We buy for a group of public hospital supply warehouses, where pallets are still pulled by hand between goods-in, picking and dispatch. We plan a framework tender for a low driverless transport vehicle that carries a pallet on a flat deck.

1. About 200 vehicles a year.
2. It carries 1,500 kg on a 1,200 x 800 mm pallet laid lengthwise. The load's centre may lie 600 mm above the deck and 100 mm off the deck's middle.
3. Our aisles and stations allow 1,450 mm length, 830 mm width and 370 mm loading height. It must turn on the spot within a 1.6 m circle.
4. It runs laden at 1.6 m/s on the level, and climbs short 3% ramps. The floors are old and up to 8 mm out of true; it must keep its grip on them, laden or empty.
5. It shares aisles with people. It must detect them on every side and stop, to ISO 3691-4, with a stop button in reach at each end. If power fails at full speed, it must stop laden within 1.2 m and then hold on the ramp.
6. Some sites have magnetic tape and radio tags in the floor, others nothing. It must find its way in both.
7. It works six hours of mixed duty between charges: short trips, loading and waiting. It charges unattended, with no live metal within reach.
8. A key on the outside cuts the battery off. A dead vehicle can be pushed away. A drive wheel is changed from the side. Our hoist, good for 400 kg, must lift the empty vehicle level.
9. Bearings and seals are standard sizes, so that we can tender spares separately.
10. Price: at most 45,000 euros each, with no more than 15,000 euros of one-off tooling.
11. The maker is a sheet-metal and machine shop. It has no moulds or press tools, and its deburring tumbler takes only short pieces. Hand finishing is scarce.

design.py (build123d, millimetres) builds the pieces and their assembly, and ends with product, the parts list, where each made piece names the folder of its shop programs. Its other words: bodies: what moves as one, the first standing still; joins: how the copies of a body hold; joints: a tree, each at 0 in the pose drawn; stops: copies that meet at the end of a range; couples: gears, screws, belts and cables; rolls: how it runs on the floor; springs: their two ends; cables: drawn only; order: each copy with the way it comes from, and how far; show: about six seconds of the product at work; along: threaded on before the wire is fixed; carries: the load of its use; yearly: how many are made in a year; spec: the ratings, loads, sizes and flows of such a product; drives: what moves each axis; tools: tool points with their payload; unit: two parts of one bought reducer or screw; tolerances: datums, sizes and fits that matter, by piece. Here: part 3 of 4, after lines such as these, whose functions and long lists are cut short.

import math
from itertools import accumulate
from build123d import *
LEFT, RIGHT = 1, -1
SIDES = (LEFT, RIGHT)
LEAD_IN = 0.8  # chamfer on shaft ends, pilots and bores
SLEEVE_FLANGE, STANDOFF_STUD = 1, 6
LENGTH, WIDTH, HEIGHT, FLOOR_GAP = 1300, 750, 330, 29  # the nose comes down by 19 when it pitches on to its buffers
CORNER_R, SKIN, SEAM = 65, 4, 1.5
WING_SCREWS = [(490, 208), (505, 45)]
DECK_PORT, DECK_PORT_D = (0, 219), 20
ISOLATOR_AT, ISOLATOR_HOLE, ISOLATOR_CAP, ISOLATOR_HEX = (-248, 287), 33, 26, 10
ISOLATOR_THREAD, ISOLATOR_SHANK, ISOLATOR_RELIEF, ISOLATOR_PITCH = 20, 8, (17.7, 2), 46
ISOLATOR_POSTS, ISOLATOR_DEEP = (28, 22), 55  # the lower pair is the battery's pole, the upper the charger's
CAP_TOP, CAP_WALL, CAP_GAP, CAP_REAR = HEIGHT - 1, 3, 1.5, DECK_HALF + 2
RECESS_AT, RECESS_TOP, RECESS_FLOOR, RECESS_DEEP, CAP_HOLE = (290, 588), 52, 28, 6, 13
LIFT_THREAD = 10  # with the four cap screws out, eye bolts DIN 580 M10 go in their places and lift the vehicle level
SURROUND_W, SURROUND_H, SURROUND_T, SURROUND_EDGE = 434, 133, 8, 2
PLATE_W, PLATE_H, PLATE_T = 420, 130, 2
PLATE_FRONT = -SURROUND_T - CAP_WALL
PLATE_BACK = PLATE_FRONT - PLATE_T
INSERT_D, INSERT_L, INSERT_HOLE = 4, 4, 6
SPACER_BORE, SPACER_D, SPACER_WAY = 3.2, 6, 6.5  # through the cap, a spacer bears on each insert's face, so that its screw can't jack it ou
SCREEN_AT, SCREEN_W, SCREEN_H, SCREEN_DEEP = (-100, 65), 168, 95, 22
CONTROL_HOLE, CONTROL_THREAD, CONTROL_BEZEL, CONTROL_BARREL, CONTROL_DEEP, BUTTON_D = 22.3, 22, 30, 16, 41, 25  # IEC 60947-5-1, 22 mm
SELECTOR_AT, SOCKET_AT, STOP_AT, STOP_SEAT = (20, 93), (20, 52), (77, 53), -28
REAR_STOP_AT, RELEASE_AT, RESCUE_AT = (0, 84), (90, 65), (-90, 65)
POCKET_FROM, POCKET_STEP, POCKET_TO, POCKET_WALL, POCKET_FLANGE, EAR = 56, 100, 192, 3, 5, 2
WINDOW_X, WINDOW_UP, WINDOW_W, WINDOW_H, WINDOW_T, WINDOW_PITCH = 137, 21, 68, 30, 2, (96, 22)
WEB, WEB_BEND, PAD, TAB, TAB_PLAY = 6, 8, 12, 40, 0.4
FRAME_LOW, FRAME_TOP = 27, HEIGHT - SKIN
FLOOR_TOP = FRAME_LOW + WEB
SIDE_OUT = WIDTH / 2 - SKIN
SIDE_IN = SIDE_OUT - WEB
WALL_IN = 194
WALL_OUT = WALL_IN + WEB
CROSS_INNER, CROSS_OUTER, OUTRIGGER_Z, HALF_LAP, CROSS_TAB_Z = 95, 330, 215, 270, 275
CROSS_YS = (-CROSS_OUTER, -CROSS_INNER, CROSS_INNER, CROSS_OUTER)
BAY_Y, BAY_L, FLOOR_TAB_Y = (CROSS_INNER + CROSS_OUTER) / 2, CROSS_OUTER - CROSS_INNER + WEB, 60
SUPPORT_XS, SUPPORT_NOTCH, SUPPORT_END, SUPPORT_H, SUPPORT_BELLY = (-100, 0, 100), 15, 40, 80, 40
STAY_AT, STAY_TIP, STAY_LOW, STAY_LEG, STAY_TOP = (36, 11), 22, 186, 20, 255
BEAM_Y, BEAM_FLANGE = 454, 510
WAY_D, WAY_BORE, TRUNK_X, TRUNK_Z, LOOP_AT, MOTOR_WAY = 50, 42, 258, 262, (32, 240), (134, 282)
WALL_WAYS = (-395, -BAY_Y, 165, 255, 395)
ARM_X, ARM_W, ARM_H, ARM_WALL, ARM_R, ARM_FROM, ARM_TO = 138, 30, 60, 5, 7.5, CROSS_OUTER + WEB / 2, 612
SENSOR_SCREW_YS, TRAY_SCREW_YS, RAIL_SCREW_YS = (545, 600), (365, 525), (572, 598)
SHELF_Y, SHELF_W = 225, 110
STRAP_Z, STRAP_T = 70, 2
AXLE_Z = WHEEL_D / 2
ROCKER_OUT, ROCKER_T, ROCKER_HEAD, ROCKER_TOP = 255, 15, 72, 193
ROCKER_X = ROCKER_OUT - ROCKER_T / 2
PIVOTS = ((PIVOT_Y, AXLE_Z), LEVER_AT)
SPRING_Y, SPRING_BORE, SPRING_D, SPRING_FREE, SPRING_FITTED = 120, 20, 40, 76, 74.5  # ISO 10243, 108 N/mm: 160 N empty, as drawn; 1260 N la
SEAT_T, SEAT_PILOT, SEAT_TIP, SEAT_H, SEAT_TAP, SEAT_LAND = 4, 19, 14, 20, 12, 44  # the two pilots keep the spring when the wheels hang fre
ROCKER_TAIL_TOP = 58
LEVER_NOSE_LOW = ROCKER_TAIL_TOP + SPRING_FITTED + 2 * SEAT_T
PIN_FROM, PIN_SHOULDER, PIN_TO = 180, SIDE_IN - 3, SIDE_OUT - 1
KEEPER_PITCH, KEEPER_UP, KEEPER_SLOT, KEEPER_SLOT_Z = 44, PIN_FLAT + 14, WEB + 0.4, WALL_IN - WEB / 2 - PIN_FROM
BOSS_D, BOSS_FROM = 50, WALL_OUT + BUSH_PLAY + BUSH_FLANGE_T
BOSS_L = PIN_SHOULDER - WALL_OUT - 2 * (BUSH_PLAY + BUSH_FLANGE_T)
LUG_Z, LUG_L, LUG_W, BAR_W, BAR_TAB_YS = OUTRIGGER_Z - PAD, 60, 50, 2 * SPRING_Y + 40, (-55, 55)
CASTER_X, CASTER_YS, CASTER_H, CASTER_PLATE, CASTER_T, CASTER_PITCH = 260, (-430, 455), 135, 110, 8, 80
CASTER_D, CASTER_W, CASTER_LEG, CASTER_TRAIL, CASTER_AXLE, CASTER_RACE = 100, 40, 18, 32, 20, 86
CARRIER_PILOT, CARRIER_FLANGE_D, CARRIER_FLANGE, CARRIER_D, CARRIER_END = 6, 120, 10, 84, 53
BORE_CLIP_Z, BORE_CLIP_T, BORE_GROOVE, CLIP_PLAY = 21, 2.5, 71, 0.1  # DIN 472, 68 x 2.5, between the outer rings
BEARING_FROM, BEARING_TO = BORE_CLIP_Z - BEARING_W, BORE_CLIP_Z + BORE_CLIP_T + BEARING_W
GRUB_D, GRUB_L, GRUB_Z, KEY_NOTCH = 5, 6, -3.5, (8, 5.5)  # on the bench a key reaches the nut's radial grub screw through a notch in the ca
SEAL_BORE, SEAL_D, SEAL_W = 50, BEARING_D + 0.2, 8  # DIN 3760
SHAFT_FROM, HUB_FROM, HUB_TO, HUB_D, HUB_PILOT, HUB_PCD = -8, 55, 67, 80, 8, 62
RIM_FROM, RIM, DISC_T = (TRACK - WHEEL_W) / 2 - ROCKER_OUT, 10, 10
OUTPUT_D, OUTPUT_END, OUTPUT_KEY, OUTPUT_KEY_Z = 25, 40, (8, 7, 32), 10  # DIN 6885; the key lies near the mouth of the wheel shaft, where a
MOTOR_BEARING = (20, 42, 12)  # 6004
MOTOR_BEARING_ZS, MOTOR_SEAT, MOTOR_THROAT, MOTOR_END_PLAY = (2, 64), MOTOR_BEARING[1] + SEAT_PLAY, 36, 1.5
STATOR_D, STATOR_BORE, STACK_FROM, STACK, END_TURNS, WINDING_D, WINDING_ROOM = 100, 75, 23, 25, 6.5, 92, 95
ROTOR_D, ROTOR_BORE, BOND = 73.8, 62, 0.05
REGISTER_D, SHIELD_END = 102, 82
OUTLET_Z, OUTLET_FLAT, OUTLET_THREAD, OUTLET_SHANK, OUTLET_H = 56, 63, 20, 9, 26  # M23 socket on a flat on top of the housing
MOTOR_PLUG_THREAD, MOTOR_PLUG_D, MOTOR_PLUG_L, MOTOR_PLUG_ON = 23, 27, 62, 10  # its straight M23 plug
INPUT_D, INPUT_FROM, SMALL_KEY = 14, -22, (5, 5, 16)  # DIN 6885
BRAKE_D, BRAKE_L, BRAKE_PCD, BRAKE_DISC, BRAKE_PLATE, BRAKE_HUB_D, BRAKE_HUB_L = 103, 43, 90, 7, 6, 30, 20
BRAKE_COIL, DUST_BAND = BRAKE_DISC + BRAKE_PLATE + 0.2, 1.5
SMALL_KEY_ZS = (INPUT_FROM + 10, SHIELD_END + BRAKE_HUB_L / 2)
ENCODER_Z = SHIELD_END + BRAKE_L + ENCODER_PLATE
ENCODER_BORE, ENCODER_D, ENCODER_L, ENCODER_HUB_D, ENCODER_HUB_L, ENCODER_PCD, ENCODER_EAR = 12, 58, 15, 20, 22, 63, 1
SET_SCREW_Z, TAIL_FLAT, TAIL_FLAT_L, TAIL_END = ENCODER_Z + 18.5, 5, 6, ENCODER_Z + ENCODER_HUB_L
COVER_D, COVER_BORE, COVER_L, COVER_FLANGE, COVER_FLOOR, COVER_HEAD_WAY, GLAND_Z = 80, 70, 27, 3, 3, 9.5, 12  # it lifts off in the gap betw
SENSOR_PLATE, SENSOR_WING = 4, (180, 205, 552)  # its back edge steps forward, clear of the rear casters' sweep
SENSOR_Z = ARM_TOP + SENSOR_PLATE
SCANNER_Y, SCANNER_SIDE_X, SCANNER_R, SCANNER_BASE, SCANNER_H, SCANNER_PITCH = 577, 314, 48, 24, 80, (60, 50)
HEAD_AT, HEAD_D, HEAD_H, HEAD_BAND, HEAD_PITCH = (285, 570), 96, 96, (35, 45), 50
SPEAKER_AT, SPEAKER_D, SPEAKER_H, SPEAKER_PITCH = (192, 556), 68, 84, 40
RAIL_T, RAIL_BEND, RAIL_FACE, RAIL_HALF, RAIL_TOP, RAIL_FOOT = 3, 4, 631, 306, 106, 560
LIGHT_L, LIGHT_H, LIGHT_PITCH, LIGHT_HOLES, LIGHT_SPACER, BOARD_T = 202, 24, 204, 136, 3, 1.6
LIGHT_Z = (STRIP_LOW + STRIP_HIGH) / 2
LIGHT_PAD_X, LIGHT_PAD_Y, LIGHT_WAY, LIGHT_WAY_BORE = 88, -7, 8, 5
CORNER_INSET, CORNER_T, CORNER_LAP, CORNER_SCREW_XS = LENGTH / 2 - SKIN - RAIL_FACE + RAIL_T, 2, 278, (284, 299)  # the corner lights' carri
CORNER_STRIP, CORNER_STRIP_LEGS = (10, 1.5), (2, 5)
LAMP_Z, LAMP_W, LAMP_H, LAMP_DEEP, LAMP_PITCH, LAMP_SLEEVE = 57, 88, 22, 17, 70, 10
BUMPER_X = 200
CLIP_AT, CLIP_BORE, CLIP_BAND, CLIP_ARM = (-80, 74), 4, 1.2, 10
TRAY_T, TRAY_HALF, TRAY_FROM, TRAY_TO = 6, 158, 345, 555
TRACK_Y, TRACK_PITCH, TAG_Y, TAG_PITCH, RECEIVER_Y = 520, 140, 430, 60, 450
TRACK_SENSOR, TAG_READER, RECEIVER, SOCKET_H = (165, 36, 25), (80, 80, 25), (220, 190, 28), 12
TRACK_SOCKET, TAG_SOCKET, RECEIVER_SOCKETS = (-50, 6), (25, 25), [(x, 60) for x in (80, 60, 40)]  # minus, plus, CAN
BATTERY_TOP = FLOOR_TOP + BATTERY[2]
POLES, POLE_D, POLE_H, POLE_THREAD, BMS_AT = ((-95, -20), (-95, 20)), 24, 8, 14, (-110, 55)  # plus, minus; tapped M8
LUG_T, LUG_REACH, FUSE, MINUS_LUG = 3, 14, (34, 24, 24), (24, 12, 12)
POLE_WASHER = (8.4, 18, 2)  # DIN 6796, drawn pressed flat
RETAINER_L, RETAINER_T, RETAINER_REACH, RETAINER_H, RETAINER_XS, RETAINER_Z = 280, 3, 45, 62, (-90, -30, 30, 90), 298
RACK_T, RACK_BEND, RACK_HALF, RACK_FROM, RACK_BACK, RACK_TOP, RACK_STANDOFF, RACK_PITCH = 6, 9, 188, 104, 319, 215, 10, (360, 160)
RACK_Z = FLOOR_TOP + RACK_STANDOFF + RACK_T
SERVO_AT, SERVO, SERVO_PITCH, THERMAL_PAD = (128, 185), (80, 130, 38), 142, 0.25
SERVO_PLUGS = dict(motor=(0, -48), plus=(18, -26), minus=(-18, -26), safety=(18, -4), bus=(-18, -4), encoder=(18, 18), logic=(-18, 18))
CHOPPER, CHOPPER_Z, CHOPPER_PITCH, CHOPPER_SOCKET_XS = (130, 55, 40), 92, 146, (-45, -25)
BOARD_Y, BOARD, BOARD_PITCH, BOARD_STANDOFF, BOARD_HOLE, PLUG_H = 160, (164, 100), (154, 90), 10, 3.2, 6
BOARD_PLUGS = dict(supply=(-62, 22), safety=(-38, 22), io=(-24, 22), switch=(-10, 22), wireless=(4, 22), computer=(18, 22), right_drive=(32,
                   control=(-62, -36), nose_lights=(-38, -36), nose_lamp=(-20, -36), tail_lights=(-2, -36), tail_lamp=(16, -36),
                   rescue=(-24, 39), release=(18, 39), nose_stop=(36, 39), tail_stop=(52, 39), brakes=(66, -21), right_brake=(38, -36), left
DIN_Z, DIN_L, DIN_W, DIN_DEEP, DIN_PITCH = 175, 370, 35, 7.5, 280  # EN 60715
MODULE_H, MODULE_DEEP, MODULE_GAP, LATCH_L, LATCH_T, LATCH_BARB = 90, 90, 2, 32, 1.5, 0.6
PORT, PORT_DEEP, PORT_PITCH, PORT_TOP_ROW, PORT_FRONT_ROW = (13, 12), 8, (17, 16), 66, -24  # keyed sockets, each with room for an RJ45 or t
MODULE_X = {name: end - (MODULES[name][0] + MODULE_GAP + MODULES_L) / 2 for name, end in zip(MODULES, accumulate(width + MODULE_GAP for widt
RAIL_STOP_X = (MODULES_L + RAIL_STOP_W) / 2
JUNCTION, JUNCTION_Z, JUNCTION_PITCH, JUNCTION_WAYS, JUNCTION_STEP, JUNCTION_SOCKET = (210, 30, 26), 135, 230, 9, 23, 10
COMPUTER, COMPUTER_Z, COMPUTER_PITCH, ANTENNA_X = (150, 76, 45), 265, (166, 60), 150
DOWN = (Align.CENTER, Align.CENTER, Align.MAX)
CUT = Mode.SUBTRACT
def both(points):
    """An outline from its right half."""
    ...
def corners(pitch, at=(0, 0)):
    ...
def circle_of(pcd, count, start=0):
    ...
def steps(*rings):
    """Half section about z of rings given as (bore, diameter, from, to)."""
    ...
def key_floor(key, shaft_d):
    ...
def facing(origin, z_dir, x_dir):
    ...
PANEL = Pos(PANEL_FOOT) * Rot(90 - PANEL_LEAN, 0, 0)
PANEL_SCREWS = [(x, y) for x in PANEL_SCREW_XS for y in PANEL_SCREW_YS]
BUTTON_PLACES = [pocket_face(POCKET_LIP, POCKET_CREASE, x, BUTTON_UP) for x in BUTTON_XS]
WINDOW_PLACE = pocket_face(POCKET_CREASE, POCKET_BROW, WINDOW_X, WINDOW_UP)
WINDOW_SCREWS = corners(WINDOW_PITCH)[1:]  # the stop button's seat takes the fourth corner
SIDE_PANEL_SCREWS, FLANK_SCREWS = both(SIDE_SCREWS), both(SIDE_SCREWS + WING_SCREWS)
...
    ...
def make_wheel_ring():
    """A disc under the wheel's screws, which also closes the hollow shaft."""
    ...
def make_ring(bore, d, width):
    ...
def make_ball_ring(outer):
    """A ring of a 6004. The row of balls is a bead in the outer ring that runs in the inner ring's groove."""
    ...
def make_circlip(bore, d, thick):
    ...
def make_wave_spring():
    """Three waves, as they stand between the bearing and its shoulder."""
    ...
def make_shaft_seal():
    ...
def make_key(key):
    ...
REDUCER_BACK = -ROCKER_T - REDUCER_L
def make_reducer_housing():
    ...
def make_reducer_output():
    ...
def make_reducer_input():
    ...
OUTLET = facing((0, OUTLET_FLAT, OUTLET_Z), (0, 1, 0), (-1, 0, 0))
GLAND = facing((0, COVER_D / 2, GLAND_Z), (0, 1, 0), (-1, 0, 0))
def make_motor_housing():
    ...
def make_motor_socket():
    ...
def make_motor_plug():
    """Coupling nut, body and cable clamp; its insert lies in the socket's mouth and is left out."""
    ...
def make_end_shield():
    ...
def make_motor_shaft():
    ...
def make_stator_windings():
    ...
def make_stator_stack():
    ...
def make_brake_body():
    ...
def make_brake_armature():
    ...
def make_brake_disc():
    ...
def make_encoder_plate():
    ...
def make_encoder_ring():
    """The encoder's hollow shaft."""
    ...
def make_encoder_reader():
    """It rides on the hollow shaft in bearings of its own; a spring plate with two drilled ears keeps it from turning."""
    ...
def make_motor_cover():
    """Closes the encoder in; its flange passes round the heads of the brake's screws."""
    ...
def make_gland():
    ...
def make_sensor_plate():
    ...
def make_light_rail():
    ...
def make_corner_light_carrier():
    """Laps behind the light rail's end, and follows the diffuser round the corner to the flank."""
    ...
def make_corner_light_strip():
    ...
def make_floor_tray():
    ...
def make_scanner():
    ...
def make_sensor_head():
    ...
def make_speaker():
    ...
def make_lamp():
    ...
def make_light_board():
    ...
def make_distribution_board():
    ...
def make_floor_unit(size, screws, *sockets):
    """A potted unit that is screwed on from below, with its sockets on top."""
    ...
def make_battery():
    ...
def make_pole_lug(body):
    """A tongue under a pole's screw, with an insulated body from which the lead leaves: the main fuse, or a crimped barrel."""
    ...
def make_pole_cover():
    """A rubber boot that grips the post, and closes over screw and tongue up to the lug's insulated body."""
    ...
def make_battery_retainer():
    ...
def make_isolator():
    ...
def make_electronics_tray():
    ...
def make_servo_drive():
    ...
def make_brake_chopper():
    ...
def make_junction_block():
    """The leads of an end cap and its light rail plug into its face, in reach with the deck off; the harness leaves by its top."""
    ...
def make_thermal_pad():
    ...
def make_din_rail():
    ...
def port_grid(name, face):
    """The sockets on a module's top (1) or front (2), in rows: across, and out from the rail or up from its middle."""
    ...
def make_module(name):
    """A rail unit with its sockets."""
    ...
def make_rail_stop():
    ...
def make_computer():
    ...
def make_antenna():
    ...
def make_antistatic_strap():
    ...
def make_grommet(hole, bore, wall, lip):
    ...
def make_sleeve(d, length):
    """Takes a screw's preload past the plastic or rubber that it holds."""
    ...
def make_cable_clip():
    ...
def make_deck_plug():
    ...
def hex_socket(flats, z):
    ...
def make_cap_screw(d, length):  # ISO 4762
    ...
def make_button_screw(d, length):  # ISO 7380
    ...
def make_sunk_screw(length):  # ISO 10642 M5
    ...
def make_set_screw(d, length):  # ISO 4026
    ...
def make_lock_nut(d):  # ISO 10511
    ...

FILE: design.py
def make_insert():
    with BuildPart() as insert:
        revolve(steps((3, INSERT_D, -INSERT_L, 0)), Axis.Z)
    return insert.part


def make_standoff(d, high):
    with BuildPart() as standoff:
        extrude(hex_socket({3: 5.5, 5: 8}[d], 0), high)
        Cylinder(d / 2, STANDOFF_STUD, align=DOWN)
        with Locations((0, 0, high)):
            Cylinder(d / 2, high - 1, align=DOWN, mode=CUT)
    return standoff.part


# ================================================================ where things stand
HALF_TURN = Rot(0, 0, 180)
ENDS = FLANKS = (Location(), HALF_TURN)  # nose and tail; left and right
NOSE, TAIL = ENDS
FLIP = Rot(180, 0, 0)
AXLES = [facing((s * ROCKER_OUT, 0, AXLE_Z), (s, 0, 0), (0, s, 0)) for s in SIDES]
MOTORS = [axle * Pos(0, 0, REDUCER_BACK) * Rot(0, 180, 0) for axle in AXLES]
CASTERS = [Pos(s * CASTER_X, y, CASTER_H) for y in CASTER_YS for s in SIDES]
SPRING_SEATS = [Pos(s * ROCKER_X, SPRING_Y, z) * turn for z, turn in ((ROCKER_TAIL_TOP, Location()), (LEVER_NOSE_LOW, FLIP)) for s in SIDES]  # on the rockers, under the levers
MOTOR_PLUGS = [motor * OUTLET * Pos(0, 0, OUTLET_H - MOTOR_PLUG_ON) for motor in MOTORS]
CASTER_HUB = Pos(0, CASTER_TRAIL, CASTER_D / 2 - CASTER_H)
SCANNERS = [*[end * Pos(0, -SCANNER_Y, SENSOR_Z) for end in ENDS], *[Pos(s * SCANNER_SIDE_X, SHELF_Y, SENSOR_Z) * Rot(0, 0, s * 90) for s in SIDES]]
HEADS = [Pos(s * HEAD_AT[0], -HEAD_AT[1], SENSOR_Z) for s in SIDES]
SPEAKERS = [Pos(s * SPEAKER_AT[0], -SPEAKER_AT[1], SENSOR_Z) for s in SIDES]
RAIL = facing((0, -RAIL_FACE, 0), (0, -1, 0), (1, 0, 0))
STOPS = [PANEL * Pos(*STOP_AT, STOP_SEAT), TAIL * PANEL * Pos(*REAR_STOP_AT, PLATE_FRONT)]
BUTTONS = [PANEL * place for place in BUTTON_PLACES]
SELECTOR = PANEL * Pos(*SELECTOR_AT, PLATE_FRONT)
SOCKETS = [PANEL * Pos(*SOCKET_AT, PLATE_FRONT), *[TAIL * PANEL * Pos(*place, PLATE_FRONT) for place in (RELEASE_AT, RESCUE_AT)]]
SWITCHES = [(STOPS[0], POCKET_WALL), (BUTTONS[0], POCKET_WALL), (BUTTONS[1], POCKET_WALL), (SELECTOR, PLATE_T), (STOPS[1], PLATE_T)]
WINDOW = PANEL * WINDOW_PLACE
SCREEN = PANEL * Pos(*SCREEN_AT, PLATE_BACK)
ISOLATOR = facing((RIGHT * SIDE_IN, *ISOLATOR_AT), (RIGHT, 0, 0), (0, -1, 0))
DIN = facing((0, RACK_BACK - RACK_T, DIN_Z), (0, -1, 0), (1, 0, 0))
CHOPPER_SEAT = DIN * Pos(0, CHOPPER_Z - DIN_Z, 0)
JUNCTIONS = [end * facing((0, -ARM_FROM, JUNCTION_Z), (0, -1, 0), (1, 0, 0)) for end in ENDS]
POLE_SEATS = [Pos(x, y - BAY_Y, BATTERY_TOP + POLE_H) for x, y in POLES]
WHEEL_BEARINGS = (Pos(0, 0, BORE_CLIP_Z) * FLIP, Pos(0, 0, BORE_CLIP_Z + BORE_CLIP_T))
BEAM_BACK = facing((0, BEAM_Y + WEB, COMPUTER_Z), (0, 1, 0), (-1, 0, 0))
STRAP = facing((0, ARM_FROM, STRAP_Z), (0, 1, 0), (-1, 0, 0))
CLIPS = [end * RAIL * Pos(*CLIP_AT, -RAIL_T) * FLIP for end in ENDS]
KEEPERS = [facing((s * WALL_IN, y, z), (-s, 0, 0), (0, -s, 0)) for y, z in KEEPERS_AT for s in SIDES]
CROSS_WAYS = [*[(s * TRUNK_X, y, TRUNK_Z) for s in SIDES for y in CROSS_YS], (TRUNK_X, -BEAM_Y - WEB / 2, TRUNK_Z),
              *[(s * LOOP_AT[0], y, LOOP_AT[1]) for s in SIDES for y in CROSS_YS[2:]], *[(s * MOTOR_WAY[0], CROSS_INNER, MOTOR_WAY[1]) for s in SIDES]]
SIDE_WAYS = [(s * (WALL_IN + WEB / 2), WALL_WAYS[k], TRUNK_Z) for s, used in ((LEFT, (0, 2, 3)), (RIGHT, (1, 2, 3, 4))) for k in used]


def at(place, points, z=0):
    return [place * Pos(x, y, z) for x, y in points]


def flank_screws(points):
    return [facing((s * WIDTH / 2, y, z), (s, 0, 0), (0, 1, 0)) for s in SIDES for y, z in points]


def arm_screws(ys, z):
    return [end * Pos(s * ARM_X, -y, z) for end in ENDS for s in SIDES for y in ys]


if __name__ == "__main__":
    floor_plate, long_wall, cross_member, end_beam, deck_support = make_floor_plate(), make_long_wall(), make_cross_member(), make_end_beam(), make_deck_support()
    scanner_shelf, stop_lug, cap_bracket, nose_arm = make_scanner_shelf(), make_stop_lug(), make_cap_bracket(), make_nose_arm()
    end_support, panel_stay, stop_bar, rail_stop, cable_clip = make_end_support(), make_panel_stay(), make_stop_bar(), make_rail_stop(), make_cable_clip()
    end_shell, side_panel, end_cap, panel_surround = make_end_shell(), make_side_panel(), make_end_cap(), make_panel_surround()
    corner_diffuser, middle_diffuser, light_rail, light_board, lamp = make_corner_diffuser(), make_middle_diffuser(), make_light_rail(), make_light_board(), make_lamp()
    sensor_plate, floor_tray, scanner, sensor_head, speaker = make_sensor_plate(), make_floor_tray(), make_scanner(), make_sensor_head(), make_speaker()
    rocker_plate, pivot_boss, caster_pad, pivot_pin, keeper_plate = make_rocker_plate(), make_pivot_boss(), make_caster_pad(), make_pivot_pin(), make_keeper_plate()

    pivot_bush, buffer, caster_plate, caster_fork, caster_wheel = make_pivot_bush(), make_buffer(), make_caster_plate(), make_caster_fork(), make_caster_wheel()
    lever_plate, spring_seat, balance_spring = make_lever_plate(), make_spring_seat(), make_ring(SPRING_BORE, SPRING_D, SPRING_FITTED)
    corner_carrier, corner_strip, pole_cover, motor_plug = make_corner_light_carrier(), make_corner_light_strip(), make_pole_cover(), make_motor_plug()
    bearing_carrier, wheel_shaft, shaft_seal = make_bearing_carrier(), make_wheel_shaft(), make_shaft_seal()
    lifting_gusset, junction_block, bearing_nut, motor_socket = make_lifting_gusset(), make_junction_block(), make_bearing_nut(), make_motor_socket()
    wheel_core, wheel_tread, wheel_ring = make_wheel_core(), make_wheel_tread(), make_wheel_ring()
    wheel_inner, wheel_outer = make_bearing_cone(), make_bearing_cup()
    motor_inner, motor_outer = make_ball_ring(False), make_ball_ring(True)
    bore_clip, dust_band = make_circlip(60, BORE_GROOVE, BORE_CLIP_T), make_ring(BRAKE_D - 2 * DUST_BAND, BRAKE_D, BRAKE_COIL)
    reducer_housing, reducer_output, reducer_input = make_reducer_housing(), make_reducer_output(), make_reducer_input()
    motor_housing, end_shield, motor_shaft, motor_cover = make_motor_housing(), make_end_shield(), make_motor_shaft(), make_motor_cover()
    stator_stack, stator_windings, motor_rotor = make_stator_stack(), make_stator_windings(), make_ring(ROTOR_BORE, ROTOR_D, STACK)
    brake_body, brake_armature, brake_disc, wave_spring = make_brake_body(), make_brake_armature(), make_brake_disc(), make_wave_spring()
    encoder_plate, encoder_ring, encoder_reader = make_encoder_plate(), make_encoder_ring(), make_encoder_reader()
    output_key, small_key, signal_gland = make_key(OUTPUT_KEY), make_key(SMALL_KEY), make_gland()
    stop_body, stop_head, button_body, button_cap = make_control_body(11, 20), make_stop_head(), make_control_body(5, BUTTON_D), make_button_cap()
    capped_socket, ring_nut, pole_washer = make_capped_socket(), make_ring_nut(), make_ring(*POLE_WASHER)
    head_window = make_ring(HEAD_D - 10, HEAD_D - 3, HEAD_BAND[1] - HEAD_BAND[0])
    servo_drive, thermal_pad, antenna, grommet, insert = make_servo_drive(), make_thermal_pad(), make_antenna(), make_grommet(WAY_D, WAY_BORE, WEB, 3), make_insert()
    light_grommet, cap_sleeve, tray_sleeve = make_grommet(LIGHT_WAY, LIGHT_WAY_BORE, RAIL_T, 1.5), make_sleeve(LIFT_THREAD, CAP_WALL), make_sleeve(5, TRAY_T)
    light_spacer, board_standoff, tray_standoff = make_ring(SPACER_BORE, SPACER_D, LIGHT_SPACER), make_standoff(3, BOARD_STANDOFF), make_standoff(5, RACK_STANDOFF)
    m3x5, m3x10, m3x12, m4x8, m4x12, m5x10, m6x12 = (make_button_screw(*size) for size in ((3, 5), (3, 10), (3, 12), (4, 8), (4, 12), (5, 10), (6, 12)))
    m5x60, m5x100, m8x25, m8x40, m10x35 = (make_cap_screw(*size) for size in ((5, 60), (5, 100), (8, 25), (8, 40), (10, 35)))
    m3x8, m5x8, m5x12, m6x30, m8x16, m10x16 = (make_button_screw(*size) for size in ((3, 8), (5, 8), (5, 12), (6, 30), (8, 16), (LIFT_THREAD, 16)))
    sunk_screw, long_sunk_screw, set_screw, grub_screw = make_sunk_screw(10), make_sunk_screw(12), make_set_screw(3, 5), make_set_screw(GRUB_D, GRUB_L)
    panel_spacer = make_ring(SPACER_BORE, SPACER_D, CAP_WALL)
    m4_nut, m6_nut, m10_nut = (make_lock_nut(d) for d in (4, 6, 10))
    corner_places = (Pos(SIDE_OUT, SKIN - LENGTH / 2, LIGHT_Z), Pos(-SIDE_OUT, SKIN - LENGTH / 2, LIGHT_Z) * Rot(0, 180, 0))

    assembly = Compound(children=[
        *[Pos(0, y, FRAME_LOW) * floor_plate for y in (-BAY_Y, BAY_Y)],  # Floor plate
        *[Pos(s * (WALL_IN + WEB / 2), 0, 0) * long_wall for s in SIDES],  # Long wall
        *[Pos(0, y, 0) * cross_member for y in CROSS_YS],  # Cross member
        *[Pos(x, 0, FRAME_TOP) * deck_support for x in SUPPORT_XS],  # Deck support
        *[end * Pos(0, -BEAM_Y, 0) * end_beam for end in ENDS],  # End beam
        *[end * Pos(x, 0, FRAME_TOP) * end_support for end in ENDS[::-1] for x in SUPPORT_XS],  # End support
        *[end * Pos(STAY_AT[0], 0, 0) * panel_stay for end in ENDS],  # Panel stay
        *[end * STAY_SEAT * buffer for end in ENDS],  # Panel buffer
        Location() * make_side_frame(LEFT),  # Left side frame-1
        Location() * make_side_frame(RIGHT),  # Right side frame-1
        *[Pos(0, SHELF_Y, SENSOR_Z) * flank * scanner_shelf for flank in FLANKS],  # Scanner shelf
        *[Pos(0, y, LUG_Z) * flank * Pos(WALL_OUT, 0, 0) * stop_lug for flank in FLANKS for y in LUG_YS],  # Stop lug
        *[flank * Pos(WALL_OUT, 0, LUG_Z) * stop_bar for flank in FLANKS],  # Stop bar
        *[end * Pos(s * RECESS_AT[0], -RECESS_AT[1], FRAME_TOP - WEB) * cap_bracket for end in ENDS for s in SIDES],  # Cap bracket
        *[end * Pos(s * (RECESS_AT[0] + WEB), 0, 0) * lifting_gusset for end in ENDS for s in SIDES],  # Lifting gusset
        *[end * Pos(s * ARM_X, 0, FLOOR_TOP + ARM_H / 2) * nose_arm for end in ENDS for s in SIDES],  # Nose arm
        *[facing(way, (0, 1, 0), (1, 0, 0)) * grommet for way in CROSS_WAYS],  # Grommet
        *[facing(way, (1, 0, 0), (0, 1, 0)) * grommet for way in SIDE_WAYS],  # Grommet

        Location() * make_deck(),  # Deck-1
        *[place * sunk_screw for place in at(Location(), DECK_SCREWS, HEIGHT)],  # Deck screw
        Pos(*DECK_PORT, HEIGHT) * make_deck_plug(),  # Deck plug-1
        *[flank * Pos(SIDE_OUT, 0, 0) * side_panel for flank in FLANKS],  # Side panel
        *[place * sunk_screw for place in flank_screws(SIDE_PANEL_SCREWS)],  # Side screw
        *[end * end_shell for end in ENDS],  # End shell
        *[place * sunk_screw for place in flank_screws(both(WING_SCREWS))],  # Wing screw
        *[end * place * corner_diffuser for end in ENDS for place in corner_places],  # Corner diffuser
        *[end * facing((0, SKIN - LENGTH / 2, LIGHT_Z), (0, -1, 0), (1, 0, 0)) * middle_diffuser for end in ENDS],  # Middle diffuser
        *[end * end_cap for end in ENDS],  # End cap
        *[place * cap_sleeve for end in ENDS for place in at(end, CAP_SCREWS, CAP_TOP - RECESS_DEEP)],  # Cap sleeve
        *[place * m10x16 for end in ENDS for place in at(end, CAP_SCREWS, CAP_TOP - RECESS_DEEP + SLEEVE_FLANGE)],  # Cap screw
        ISOLATOR * make_isolator(),  # Isolator-1
        *[place * long_sunk_screw for place in at(ISOLATOR, both([(ISOLATOR_PITCH / 2, 0)]), WEB)],  # Isolator screw
        ISOLATOR * Pos(0, 0, WEB) * make_isolator_cap(),  # Isolator cap-1

        *[end * PANEL * panel_surround for end in ENDS],  # Panel surround
        *[place * FLIP * insert for end in ENDS for place in at(end * PANEL, PANEL_SCREWS, -SURROUND_T)],  # Insert
        *[place * panel_spacer for end in ENDS for place in at(end * PANEL, PANEL_SCREWS, PLATE_FRONT)],  # Panel spacer
        PANEL * Pos(0, 0, PLATE_FRONT) * make_control_plate(),  # Control plate-1
        TAIL * PANEL * Pos(0, 0, PLATE_FRONT) * make_rear_plate(),  # Rear plate-1
        *[place * FLIP * m3x12 for place in at(PANEL, PANEL_SCREWS, PLATE_BACK - EAR)],  # Panel screw
        *[place * FLIP * m3x10 for place in at(TAIL * PANEL, PANEL_SCREWS, PLATE_BACK)],  # Rear plate screw
        SCREEN * make_touchscreen(),  # Touchscreen-1
        SCREEN * make_touchscreen_glass(),  # Touchscreen glass-1
        PANEL * make_button_pocket(),  # Button pocket-1
        WINDOW * Pos(0, 0, -POCKET_WALL) * make_red_window(),  # Red window-1
        WINDOW * Pos(0, 0, -POCKET_WALL - WINDOW_T) * make_number_display(),  # Number display-1
        *[place * m3x12 for place in at(WINDOW, WINDOW_SCREWS)],  # Window screw
        *[place * stop_body for place in STOPS],  # Emergency stop
        *[place * stop_head for place in STOPS],  # Emergency stop head
        BUTTONS[0] * button_body,  # Start button-1
        BUTTONS[0] * button_cap,  # Start button cap-1
        BUTTONS[1] * button_body,  # Halt button-1
        BUTTONS[1] * button_cap,  # Halt button cap-1
        SELECTOR * make_control_body(8, 23),  # Selector-1
        SELECTOR * make_selector_handle(),  # Selector handle-1
        SOCKETS[0] * capped_socket,  # Service socket-1
        SOCKETS[1] * capped_socket,  # Brake release-1
        SOCKETS[2] * capped_socket,  # Rescue socket-1
        *[place * Pos(0, 0, -wall) * ring_nut for place, wall in SWITCHES + [(place, PLATE_T) for place in SOCKETS]],  # Ring nut

        *[end * Pos(0, 0, SENSOR_Z) * sensor_plate for end in ENDS],  # Sensor plate
        *[place * m5x10 for place in arm_screws(SENSOR_SCREW_YS, SENSOR_Z)],  # Sensor plate screw
        *[place * scanner for place in SCANNERS],  # Safety scanner
        *[screw * FLIP * m4x12 for place, wall in zip(SCANNERS, (SENSOR_PLATE, SENSOR_PLATE, WEB, WEB)) for screw in at(place, SCANNER_SCREWS, -wall)],  # Scanner screw
        *[place * sensor_head for place in HEADS],  # Sensor head
        *[place * Pos(0, 0, HEAD_BAND[0]) * head_window for place in HEADS],  # Sensor head window
        *[place * speaker for place in SPEAKERS],  # Speaker
        *[screw * FLIP * m4x12 for places, pattern in ((HEADS, HEAD_SCREWS), (SPEAKERS, SPEAKER_SCREWS)) for place in places for screw in at(place, pattern, -SENSOR_PLATE)],  # Head screw
        *[end * light_rail for end in ENDS],  # Light rail
        *[place * FLIP * m5x8 for place in arm_screws(RAIL_SCREW_YS, FLOOR_TOP - RAIL_T)],  # Light rail screw with thread lock
        *[place * light_grommet for end in ENDS for place in at(end * RAIL, LIGHT_WAYS, -RAIL_T / 2)],  # Light grommet
        *[place * light_spacer for end in ENDS for place in at(end * RAIL, LIGHT_SCREWS)],  # Light spacer
        *[end * RAIL * Pos(x, LIGHT_Z, LIGHT_SPACER) * light_board for end in ENDS for x in LIGHT_XS],  # Light board
        *[place * m3x8 for end in ENDS for place in at(end * RAIL, LIGHT_SCREWS, LIGHT_SPACER + BOARD_T)],  # Light board screw
        *[end * place * corner_carrier for end in ENDS for place in corner_places],  # Corner light carrier
        *[end * place * corner_strip for end in ENDS for place in corner_places],  # Corner light strip
        *[place * FLIP * m3x5 for end in ENDS for place in at(end * RAIL, CORNER_SCREWS, -RAIL_T - CORNER_T)],  # Corner light screw
        *[end * RAIL * Pos(0, LAMP_Z, 0) * lamp for end in ENDS],  # Lamp
        *[place * FLIP * m3x10 for end in ENDS for place in at(end * RAIL, both([(LAMP_PITCH / 2, LAMP_Z)]), -RAIL_T)],  # Lamp screw
        *[place * buffer for end in ENDS for place in at(end * RAIL, both([(BUMPER_X, LAMP_Z)]))],  # Shell buffer
        *[place * FLIP * m6_nut for end in ENDS for place in at(end * RAIL, both([(BUMPER_X, LAMP_Z)]), -RAIL_T)],  # Buffer nut
        *[place * cable_clip for place in CLIPS],  # Cable clip
        *[place * Pos(0, CLIP_ARM, 2 * CLIP_BAND) * m4x12 for place in CLIPS],  # Clip screw
        *[end * RAIL * Pos(*CLIP_SCREW) * m4_nut for end in ENDS],  # Clip nut
        *[end * Pos(0, 0, FLOOR_TOP) * floor_tray for end in ENDS],  # Floor tray
        *[place * FLIP * tray_sleeve for place in arm_screws(TRAY_SCREW_YS, FLOOR_TOP - TRAY_T)],  # Tray sleeve
        *[place * FLIP * m5x12 for place in arm_screws(TRAY_SCREW_YS, FLOOR_TOP - TRAY_T - SLEEVE_FLANGE)],  # Floor tray screw
        Pos(0, -TRACK_Y, FLOOR_TOP) * make_floor_unit(TRACK_SENSOR, both([(TRACK_PITCH / 2, 0)]), TRACK_SOCKET),  # Track sensor-1
        Pos(0, -TAG_Y, FLOOR_TOP) * make_floor_unit(TAG_READER, both([(TAG_PITCH / 2, 0)]), TAG_SOCKET),  # Tag reader-1
        TAIL * Pos(0, -RECEIVER_Y, FLOOR_TOP) * make_floor_unit(RECEIVER, corners(RECEIVER_PITCH), *RECEIVER_SOCKETS),  # Charging receiver-1
        *[screw * FLIP * m4x12 for end, pattern in zip(ENDS, (TRACK_SCREWS + TAG_SCREWS, RECEIVER_SCREWS)) for screw in at(end, pattern, FLOOR_TOP - TRAY_T)],  # Floor unit screw

        Pos(0, -BAY_Y, FLOOR_TOP) * make_battery(),  # Battery-1
        POLE_SEATS[0] * make_pole_lug(FUSE),  # Main fuse-1
        POLE_SEATS[1] * make_pole_lug(MINUS_LUG),  # Minus lug-1
        *[place * Pos(0, 0, LUG_T) * pole_washer for place in POLE_SEATS],  # Pole spring washer
        *[place * Pos(0, 0, LUG_T + POLE_WASHER[2]) * m8x16 for place in POLE_SEATS],  # Pole screw
        POLE_SEATS[0] * pole_cover,  # Plus pole cover-1
        POLE_SEATS[1] * pole_cover,  # Minus pole cover-1
        Pos(0, -CROSS_INNER - WEB / 2, 0) * make_battery_retainer(),  # Battery retainer-1
        *[facing((x, -CROSS_INNER - WEB / 2 - RETAINER_T, RETAINER_Z), (0, -1, 0), (1, 0, 0)) * m5x10 for x in RETAINER_XS],  # Retainer screw with thread lock
        *[place * tray_standoff for place in at(Location(), corners(RACK_PITCH, (0, BAY_Y)), FLOOR_TOP)],  # Tray standoff
        Location() * make_electronics_tray(),  # Electronics tray-1
        *[place * m5x12 for place in at(Location(), corners(RACK_PITCH, (0, BAY_Y)), RACK_Z)],  # Tray screw with thread lock
        *[place * thermal_pad for place in at(Location(), both([SERVO_AT]), RACK_Z)],  # Thermal pad
        *[place * servo_drive for place in at(Location(), both([SERVO_AT]), RACK_Z + THERMAL_PAD)],  # Servo drive
        *[place * m4x12 for place in at(Location(), SERVO_SCREWS, RACK_Z + THERMAL_PAD + 5)],  # Servo screw
        *[place * board_standoff for place in at(Location(), corners(BOARD_PITCH, (0, BOARD_Y)), RACK_Z)],  # Board standoff
        Pos(0, BOARD_Y, RACK_Z + BOARD_STANDOFF) * make_distribution_board(),  # Distribution board-1
        *[place * m3x5 for place in at(Location(), corners(BOARD_PITCH, (0, BOARD_Y)), RACK_Z + BOARD_STANDOFF + BOARD_T)],  # Board screw
        DIN * make_din_rail(),  # DIN rail-1
        *[place * m5x8 for place in at(DIN, both([(DIN_PITCH / 2, 0)]), 1)],  # DIN rail screw with thread lock
        DIN * Pos(MODULE_X["Minus terminal"], 0, 0) * make_module("Minus terminal"),  # Minus terminal-1
        DIN * Pos(MODULE_X["Branch fuses"], 0, 0) * make_module("Branch fuses"),  # Branch fuses-1
        DIN * Pos(MODULE_X["Contactor"], 0, 0) * make_module("Contactor"),  # Contactor-1
        DIN * Pos(MODULE_X["Converter"], 0, 0) * make_module("Converter"),  # Converter-1
        DIN * Pos(MODULE_X["Safety controller"], 0, 0) * make_module("Safety controller"),  # Safety controller-1
        DIN * Pos(MODULE_X["IO module"], 0, 0) * make_module("IO module"),  # IO module-1
        DIN * Pos(MODULE_X["Ethernet switch"], 0, 0) * make_module("Ethernet switch"),  # Ethernet switch-1
        DIN * Pos(MODULE_X["Wireless module"], 0, 0) * make_module("Wireless module"),  # Wireless module-1
        *[place * rail_stop for place in at(DIN, both([(RAIL_STOP_X, 0)]))],  # Rail stop
        CHOPPER_SEAT * make_brake_chopper(),  # Brake chopper-1
        *[place * m5x12 for place in at(CHOPPER_SEAT, CHOPPER_SCREWS, 6)],  # Chopper screw with thread lock
        *[place * junction_block for place in JUNCTIONS],  # Junction block
        *[screw * m5x12 for place in JUNCTIONS for screw in at(place, JUNCTION_SCREWS, 6)],  # Junction screw
        BEAM_BACK * make_computer(),  # Vehicle computer-1
        *[place * m4x12 for place in at(BEAM_BACK, corners(COMPUTER_PITCH), 6)],  # Computer screw
        *[place * antenna for place in at(BEAM_BACK, both([(ANTENNA_X, 0)]))],  # Antenna
        STRAP * make_antistatic_strap(),  # Antistatic strap-1
        STRAP * Pos(0, 0, STRAP_T) * make_sleeve(5, STRAP_T),  # Strap sleeve-1
        STRAP * Pos(0, 0, STRAP_T + SLEEVE_FLANGE) * m5x10,  # Strap screw-1

        *[Pos(s * ROCKER_X, 0, 0) * rocker_plate for s in SIDES],  # Rocker plate
        *[Pos(s * ROCKER_X, 0, 0) * lever_plate for s in SIDES],  # Lever plate
        *[facing((s * BOSS_FROM, *pivot), (s, 0, 0), (0, s, 0)) * pivot_boss for pivot in PIVOTS for s in SIDES],  # Pivot boss
        *[place * caster_pad for place in CASTERS],  # Caster pad
        *[facing((s * x, *pivot), (s * way, 0, 0), (0, 1, 0)) * pivot_bush for pivot in PIVOTS for s in SIDES for x, way in ((BOSS_FROM, -1), (BOSS_FROM + BOSS_L, 1))],  # Pivot bush
        *[facing((s * PIN_FROM, *pivot), (s, 0, 0), (0, s, 0)) * pivot_pin for pivot in PIVOTS for s in SIDES],  # Pivot pin
        *[place * keeper_plate for place in KEEPERS],  # Keeper plate
        *[screw * m6x12 for place in KEEPERS for screw in at(place, both([(KEEPER_PITCH / 2, 0)]), WEB)],  # Keeper screw
        *[Pos(s * ROCKER_X, y, z) * buffer for s in SIDES for y, z in ROCKER_BUFFERS],  # Rocker buffer
        *[Pos(s * ROCKER_X, y, z) * buffer for s in SIDES for y, z in LEVER_BUFFERS],  # Lever buffer
        *[place * spring_seat for place in SPRING_SEATS],  # Spring seat
        *[place * Pos(0, 0, SEAT_H) * m6x30 for place in SPRING_SEATS],  # Seat screw
        *[place * Pos(0, 0, SEAT_T) * balance_spring for place in SPRING_SEATS[:2]],  # Balance spring
        *[place * caster_plate for place in CASTERS],  # Caster plate
        *[place * caster_fork for place in CASTERS],  # Caster fork
        *[place * CASTER_HUB * facing((s * CASTER_LEG / 2, 0, 0), (s, 0, 0), (0, 1, 0)) * caster_wheel for place in CASTERS for s in SIDES],  # Caster wheel
        *[screw * m10x35 for place in CASTERS for screw in at(place, CASTER_SCREWS, PAD)],  # Caster screw
        *[nut * FLIP * m10_nut for place in CASTERS for nut in at(place, CASTER_SCREWS, -CASTER_T)],  # Caster nut

        *[axle * bearing_carrier for axle in AXLES],  # Bearing carrier
        *[screw * m8x40 for axle in AXLES for screw in at(axle, DRIVE_SCREWS, CARRIER_FLANGE)],  # Drive screw
        *[axle * place * wheel_outer for axle in AXLES for place in WHEEL_BEARINGS],  # Wheel bearing outer ring
        *[axle * place * wheel_inner for axle in AXLES for place in WHEEL_BEARINGS],  # Wheel bearing inner ring
        *[axle * Pos(0, 0, BORE_CLIP_Z) * bore_clip for axle in AXLES],  # Bore circlip
        *[axle * Pos(0, 0, BEARING_FROM) * bearing_nut for axle in AXLES],  # Bearing lock nut
        *[axle * GRUB * grub_screw for axle in AXLES],  # Lock nut grub screw
        *[axle * Pos(0, 0, CARRIER_END - SEAL_W - LEAD_IN) * shaft_seal for axle in AXLES],  # Shaft seal
        *[axle * wheel_shaft for axle in AXLES],  # Wheel shaft
        *[axle * wheel_core for axle in AXLES],  # Wheel core
        *[axle * wheel_tread for axle in AXLES],  # Wheel tread
        *[axle * Pos(0, 0, HUB_TO + DISC_T) * wheel_ring for axle in AXLES],  # Wheel ring
        *[screw * m8x25 for axle in AXLES for screw in at(axle, WHEEL_SCREWS, HUB_TO + DISC_T + WEB)],  # Wheel screw
        *[axle * reducer_housing for axle in AXLES],  # Reducer housing
        *[axle * reducer_output for axle in AXLES],  # Reducer output
        *[motor * reducer_input for motor in MOTORS],  # Reducer input
        *[axle * Pos(key_floor(OUTPUT_KEY, OUTPUT_D), 0, OUTPUT_KEY_Z) * output_key for axle in AXLES],  # Output key
        *[motor * motor_housing for motor in MOTORS],  # Motor housing
        *[motor * Pos(0, 0, STACK_FROM) * stator_stack for motor in MOTORS],  # Motor stator
        *[motor * Pos(0, 0, STACK_FROM) * stator_windings for motor in MOTORS],  # Motor windings
        *[motor * Pos(0, 0, STACK_FROM) * motor_rotor for motor in MOTORS],  # Motor rotor
        *[motor * motor_shaft for motor in MOTORS],  # Motor shaft
        *[motor * Pos(key_floor(SMALL_KEY, INPUT_D), 0, z) * small_key for motor in MOTORS for z in SMALL_KEY_ZS],  # Motor key
        *[motor * Pos(0, 0, z) * motor_outer for motor in MOTORS for z in MOTOR_BEARING_ZS],  # Motor bearing outer ring
        *[motor * Pos(0, 0, z) * motor_inner for motor in MOTORS for z in MOTOR_BEARING_ZS],  # Motor bearing inner ring
        *[motor * Pos(0, 0, MOTOR_BEARING_ZS[1] + MOTOR_BEARING[2]) * wave_spring for motor in MOTORS],  # Wave spring
        *[motor * end_shield for motor in MOTORS],  # End shield
        *[screw * m5x100 for motor in MOTORS for screw in at(motor, TIE_SCREWS, SHIELD_END)],  # Tie screw
        *[motor * Pos(0, 0, SHIELD_END) * brake_body for motor in MOTORS],  # Brake body
        *[motor * Pos(0, 0, SHIELD_END) * brake_armature for motor in MOTORS],  # Brake armature
        *[motor * Pos(0, 0, SHIELD_END) * brake_disc for motor in MOTORS],  # Brake disc
        *[motor * Pos(0, 0, SHIELD_END) * dust_band for motor in MOTORS],  # Brake dust band
        *[motor * Pos(0, 0, ENCODER_Z) * encoder_plate for motor in MOTORS],  # Encoder plate
        *[screw * m5x60 for motor in MOTORS for screw in at(motor, BRAKE_SCREWS, ENCODER_Z)],  # Brake screw
        *[motor * Pos(0, 0, ENCODER_Z) * encoder_ring for motor in MOTORS],  # Encoder ring

        *[motor * facing((ENCODER_HUB_D / 2, 0, SET_SCREW_Z), (1, 0, 0), (0, 1, 0)) * set_screw for motor in MOTORS],  # Encoder set screw
        *[motor * Pos(0, 0, ENCODER_Z) * encoder_reader for motor in MOTORS],  # Encoder reader
        *[screw * m3x5 for motor in MOTORS for screw in at(motor, ENCODER_SCREWS, ENCODER_Z + ENCODER_EAR)],  # Reader screw
        *[motor * Pos(0, 0, ENCODER_Z) * motor_cover for motor in MOTORS],  # Motor cover
        *[screw * m4x8 for motor in MOTORS for screw in at(motor, COVER_SCREWS, ENCODER_Z + COVER_FLANGE)],  # Motor cover screw with thread lock
        *[motor * OUTLET * motor_socket for motor in MOTORS],  # Motor socket
        *[place * motor_plug for place in MOTOR_PLUGS],  # Motor plug
        *[motor * Pos(0, 0, ENCODER_Z) * GLAND * signal_gland for motor in MOTORS],  # Signal gland
    ])


# ================================================================ harness
def point(place, *xyz):
    return (place * Pos(*xyz)).position


def cable(d, colour, *way, starts_on="frame", ends_on="frame"):
    """A cable along straight runs, with a bend of five diameters, or what fits, at each corner."""
    way = [Vector(p) for p in way]
    runs = [b - a for a, b in zip(way, way[1:])]
    room = [run.length * (0.98 if k in (0, len(runs) - 1) else 0.49) for k, run in enumerate(runs)]
    marks = [(way[0], runs[0])]
    for k, (before, after) in enumerate(zip(runs, runs[1:])):
        lead = min(5 * d * max(math.tan(math.radians(before.get_angle(after)) / 2), 0.5), room[k], room[k + 1])
        marks += [(way[k + 1] - before.normalized() * lead, before), (way[k + 1] + after.normalized() * lead, after)]
    marks.append((way[-1], runs[-1]))
    return {"d": d, "finish": f"{colour} rubber", "through": [[starts_on if k < 2 else ends_on, [round(v, 2) for v in p], [round(v, 4) for v in run.normalized()]]
                                                             for k, (p, run) in enumerate(marks)]}


LANES = [(0, 0), *circle_of(16, 6), *circle_of(31, 12, 15)]  # places in a grommet
POWER_LANES = dict(minus=(-8, -5), plus=(-8, 6), battery=(0, 14), charge_minus=(8, -5), charge_plus=(8, 6), charger=(1, 0), receiver=(-16, 0))
NOSE_WAY, BATTERY_WAY, BOARD_WAY, MODULE_WAY, TAIL_WAY = WALL_WAYS
OVER_RACK, PATCH_LOOP, MOTOR_LOOP = 295, 45, 290


def above(p, z):
    return (Vector(p).X, Vector(p).Y, z)


def top_port(name, port):
    x, back = port_grid(name, 1)[port]
    return point(DIN, MODULE_X[name] + x, MODULE_H / 2 - PORT_DEEP, back)


def front_port(name, port):
    x, up = port_grid(name, 2)[port]
    return point(DIN, MODULE_X[name] + x, up, MODULE_DEEP - PORT_DEEP)


def board_plug(name):
    x, y = BOARD_PLUGS[name]
    return Vector(x, BOARD_Y + y, RACK_Z + BOARD_STANDOFF + BOARD_T + PLUG_H)


def servo_plug(side, name):
    x, y = SERVO_PLUGS[name]
    return Vector(side * SERVO_AT[0] + x, SERVO_AT[1] + y, RACK_Z + THERMAL_PAD + SERVO[2] + 10)


def down_to(socket, z):
    return [above(socket, z), socket]


def rack_link(d, colour, plug, port):
    """From a plug on the tray's floor up to a module's front."""
    return cable(d, colour, plug, plug + Vector(0, 0, 3 * d), (port.X, min(plug.Y, port.Y - PATCH_LOOP), port.Z), port)


def patch(d, colour, start, end):
    """A loop between two sockets that face forward."""
    y = min(start.Y, end.Y) - PATCH_LOOP
    return cable(d, colour, start, (start.X, y, start.Z), (end.X, y, end.Z), end)


def trunk(side, lane, y0, y1):
    """Along the outside of a long wall."""
    a, b = lane
    return [(side * TRUNK_X + a, y + a, TRUNK_Z + b) for y in (y0, y1)]


def to_rack(side, lane, y0, socket):
    """Along a trunk, in through the wall, and down into a module's top or onto the distribution board."""
    (a, b), y1 = lane, MODULE_WAY if socket.Z > DIN_Z else BOARD_WAY
    across = [] if abs(socket.Y - y1 - a) < 1 else [(side * (WALL_IN - 20), y1 + a, TRUNK_Z + b)]
    return [*trunk(side, lane, y0, y1), *across, *down_to(socket, TRUNK_Z + b)]


def nose_cable(d, colour, lane, way, socket):
    """From the nose up to the left wall, and along it."""
    a, b = LANES[lane]
    return cable(d, colour, *way, above(way[-1], TRUNK_Z + b), (WALL_IN - 40, NOSE_WAY + a, TRUNK_Z + b), *to_rack(LEFT, LANES[lane], NOSE_WAY, socket))


def tail_cable(d, colour, side, lane, way, socket):
    """From the tail through a grommet in the rear cross member, and over the rack."""
    a, b = LANES[lane]
    x, z = side * LOOP_AT[0] + a, LOOP_AT[1] + b
    return cable(d, colour, *way, (x, 385, z), (x, 305, z), (x, 305, OVER_RACK), *down_to(socket, OVER_RACK))


def junction_lead(d, colour, k, way, start):
    """From a unit of the cap or the light rail to its socket on the junction block."""
    return cable(d, colour, *start, *[point(JUNCTIONS[k], JUNCTION_XS[way], 0, JUNCTION[2] + JUNCTION_SOCKET + out) for out in (55, 0)])


def junction_top(k, way):
    return point(JUNCTIONS[k], JUNCTION_XS[way], JUNCTION[1] / 2, JUNCTION[2] / 2)


def behind(place, x, y, z, low=195):
    """Straight out of the back of a panel unit, down to the height low or for 75 at most."""
    start, out = point(place, x, y, z), point(place, x, y, z - 1) - point(place, x, y, z)
    return [start, start + out * min((low - start.Z) / out.Z, 75)]


def light_pad(end, way, deep):
    return point(end * RAIL, *LIGHT_WAYS[way], LIGHT_SPACER - deep)


def light_feed(end):
    """From the middle board through a clip on the back of the rail."""
    (clip_x, clip_z), held = CLIP_AT, RAIL_T + CLIP_BAND + CLIP_BORE / 2
    way = ((clip_x + 25, clip_z, held), (clip_x - 28, clip_z, held), (clip_x - 20, clip_z, 110))
    return [light_pad(end, 0, 0), light_pad(end, 0, 36), *[point(end * RAIL, x, z, -deep) for x, z, deep in way]]


def corner_lead(end, side):
    """From an outer board's end pads, between board and rail, to the corner's strip."""
    (x, z), d = LIGHT_PADS[-1], 2
    way = ((x, z, LIGHT_SPACER - d / 2), (RAIL_HALF + 1, z + 1, LIGHT_SPACER / 2), (RAIL_HALF + 7, LIGHT_Z - 2, CORNER_STRIP[1] + d / 2 - RAIL_T))
    return cable(d, "grey", *[point(end * RAIL, side * x, z, out) for x, z, out in way])


def lamp_lead(end):
    return [point(end * RAIL, x, z, -deep) for x, z, deep in ((0, LAMP_Z, LAMP_SLEEVE), (0, LAMP_Z, 35), (-20, 78, 80))]


NAMES = ("left", "right")


def motor_cables(k, side):
    motor, name, rocker = MOTORS[k], NAMES[k], f"{NAMES[k]} rocker"
    inside, contacts, turns = dict(starts_on=rocker, ends_on=rocker), OUTLET_FLAT - OUTLET_SHANK, STACK_FROM + STACK + END_TURNS
    phases = [[(0, WINDING_D / 2, OUTLET_Z - 4), (0, contacts, OUTLET_Z - 4)],
              *[[(s * 14, 39, turns), (s * 5, 47, OUTLET_Z + 2), (s * 5, contacts, OUTLET_Z + 2)] for s in SIDES]]
    hall = [(0, 39, turns), (0, 47, OUTLET_Z + 5), (0, contacts, OUTLET_Z + 5)]
    encoder, brake = (point(motor, 0, r, z) for r, z in ((ENCODER_D / 2, ENCODER_Z + GLAND_Z), (BRAKE_D / 2, SHIELD_END + BRAKE_L / 2)))
    power, drive = point(MOTOR_PLUGS[k], 0, 0, MOTOR_PLUG_L), servo_plug(side, "motor")  # an arch between them rises and falls by half the motor's travel, free in its grommet

    def loop(out, up, *ys):
        return [(side * (LOOP_AT[0] + out), y, LOOP_AT[1] + up) for y in ys]

    return [*[cable(4, "orange", *[point(motor, *p) for p in phase], **inside) for phase in phases],
            cable(3, "green", *[point(motor, *p) for p in hall], **inside),
            cable(14, "orange", power, above(power, MOTOR_LOOP), *down_to(drive, MOTOR_LOOP), starts_on=rocker),
            cable(6, "green", encoder, above(encoder, 185), *loop(-8, 10, 50, 135), *down_to(top_port("Safety controller", f"{name}_encoder"), OVER_RACK - 20), starts_on=rocker),
            cable(5, "grey", brake, above(brake, 185), *loop(-13, -50, 25), *loop(-13, -3, 55, 125), *down_to(board_plug(f"{name}_brake"), LOOP_AT[1] - 20), starts_on=rocker)]


def power_cables():
    fuse, minus = (point(seat, -LUG_REACH - body[0], 0, body[2] / 2) for seat, body in zip(POLE_SEATS, (FUSE, MINUS_LUG)))
    to_rail, from_receiver, from_battery, to_fuse = (point(ISOLATOR, x, y, -ISOLATOR_DEEP) for x, y in corners(ISOLATOR_POSTS))
    management = Vector(BMS_AT[0], BMS_AT[1] - BAY_Y, BATTERY_TOP + SOCKET_H)
    receiver = [point(TAIL, x, y - RECEIVER_Y, FLOOR_TOP + RECEIVER[2] + SOCKET_H) for x, y in RECEIVER_SOCKETS]
    chopper = [point(CHOPPER_SEAT, x, 0, CHOPPER[2] - PORT_DEEP) for x in CHOPPER_SOCKET_XS]
    charging = ((receiver[0], 5, "black", "charge_minus", "Minus terminal"), (receiver[2], 4, "violet", "charger", "IO module"))

    def lane_at(x, y, lane):
        return (-x, y + POWER_LANES[lane][0], TRUNK_Z + POWER_LANES[lane][1])

    return [
        cable(8, "red", fuse, fuse - Vector(15, 0, 0), *[lane_at(x, BATTERY_WAY, "plus") for x in (WALL_IN - 10, WALL_OUT + 35)], from_battery + Vector(35, 0, 0), from_battery),
        cable(8, "red", to_rail, to_rail + Vector(44, 0, 0), *to_rack(RIGHT, POWER_LANES["plus"], -140, top_port("Branch fuses", "isolator"))),
        cable(8, "black", minus, minus - Vector(15, 0, 0), (20 - WALL_IN, BATTERY_WAY + 8, TRUNK_Z - 5), *to_rack(RIGHT, POWER_LANES["minus"], BATTERY_WAY + 16, top_port("Minus terminal", "battery"))),
        cable(4, "violet", management, above(management, OVER_RACK), lane_at(WALL_IN - 40, BATTERY_WAY, "battery"), *to_rack(RIGHT, POWER_LANES["battery"], BATTERY_WAY, top_port("IO module", "battery"))),
        *[cable(d, colour, post, lane_at(-post.X, TAIL_WAY, lane), *to_rack(RIGHT, POWER_LANES[lane], TAIL_WAY, top_port(name, "charger")))
          for post, d, colour, lane, name in charging],
        cable(5, "red", receiver[1], lane_at(-receiver[1].X, TAIL_WAY, "receiver"), *trunk(RIGHT, POWER_LANES["receiver"], TAIL_WAY, -110), from_receiver + Vector(30, 0, 0), from_receiver),
        cable(5, "red", to_fuse, to_fuse + Vector(60, 0, 0), *to_rack(RIGHT, POWER_LANES["charge_plus"], -130, top_port("Branch fuses", "charger"))),
        patch(6, "red", front_port("Branch fuses", "contactor"), front_port("Contactor", "feed")),
        patch(4, "red", front_port("Branch fuses", "converter"), front_port("Converter", "plus")),
        patch(4, "black", front_port("Minus terminal", "converter"), front_port("Converter", "minus")),
        *[patch(6, colour, front_port(name, "chopper"), socket) for colour, name, socket in zip(("black", "red"), ("Minus terminal", "Contactor"), chopper)],
        rack_link(6, "grey", board_plug("supply"), front_port("Converter", "output")),
        *[rack_link(6, colour, servo_plug(s, pole), front_port(module, f"{name}_drive")) for s, name in zip(SIDES, NAMES)
          for colour, pole, module in (("red", "plus", "Contactor"), ("black", "minus", "Minus terminal"))],
    ]


def rack_cables():
    supplies = dict(safety="Safety controller", io="IO module", switch="Ethernet switch", wireless="Wireless module")
    drives = (("yellow", "safety", "Safety controller", "drive"), ("green", "encoder", "Safety controller", "encoder"), ("green", "bus", "Ethernet switch", "drive"))
    return [
        *[rack_link(4, "grey", board_plug(plug), front_port(name, "supply")) for plug, name in supplies.items()],
        *[patch(4, "green", front_port(name, "network"), front_port("Ethernet switch", port)) for port, name in supplies.items() if port != "switch"],
        rack_link(4, "grey", board_plug("control"), front_port("IO module", "control")),
        rack_link(5, "yellow", board_plug("brakes"), front_port("Safety controller", "brakes")),
        patch(4, "yellow", front_port("Safety controller", "contactor"), front_port("Contactor", "coil")),
        *[rack_link(4, colour, servo_plug(s, plug), front_port(module, f"{name}_{port}")) for s, name in zip(SIDES, NAMES) for colour, plug, module, port in drives],
        *[cable(4, "grey", *down_to(board_plug(f"{name}_drive"), 125)[::-1], *down_to(servo_plug(s, "logic"), 125)) for s, name in zip(SIDES, NAMES)],
    ]
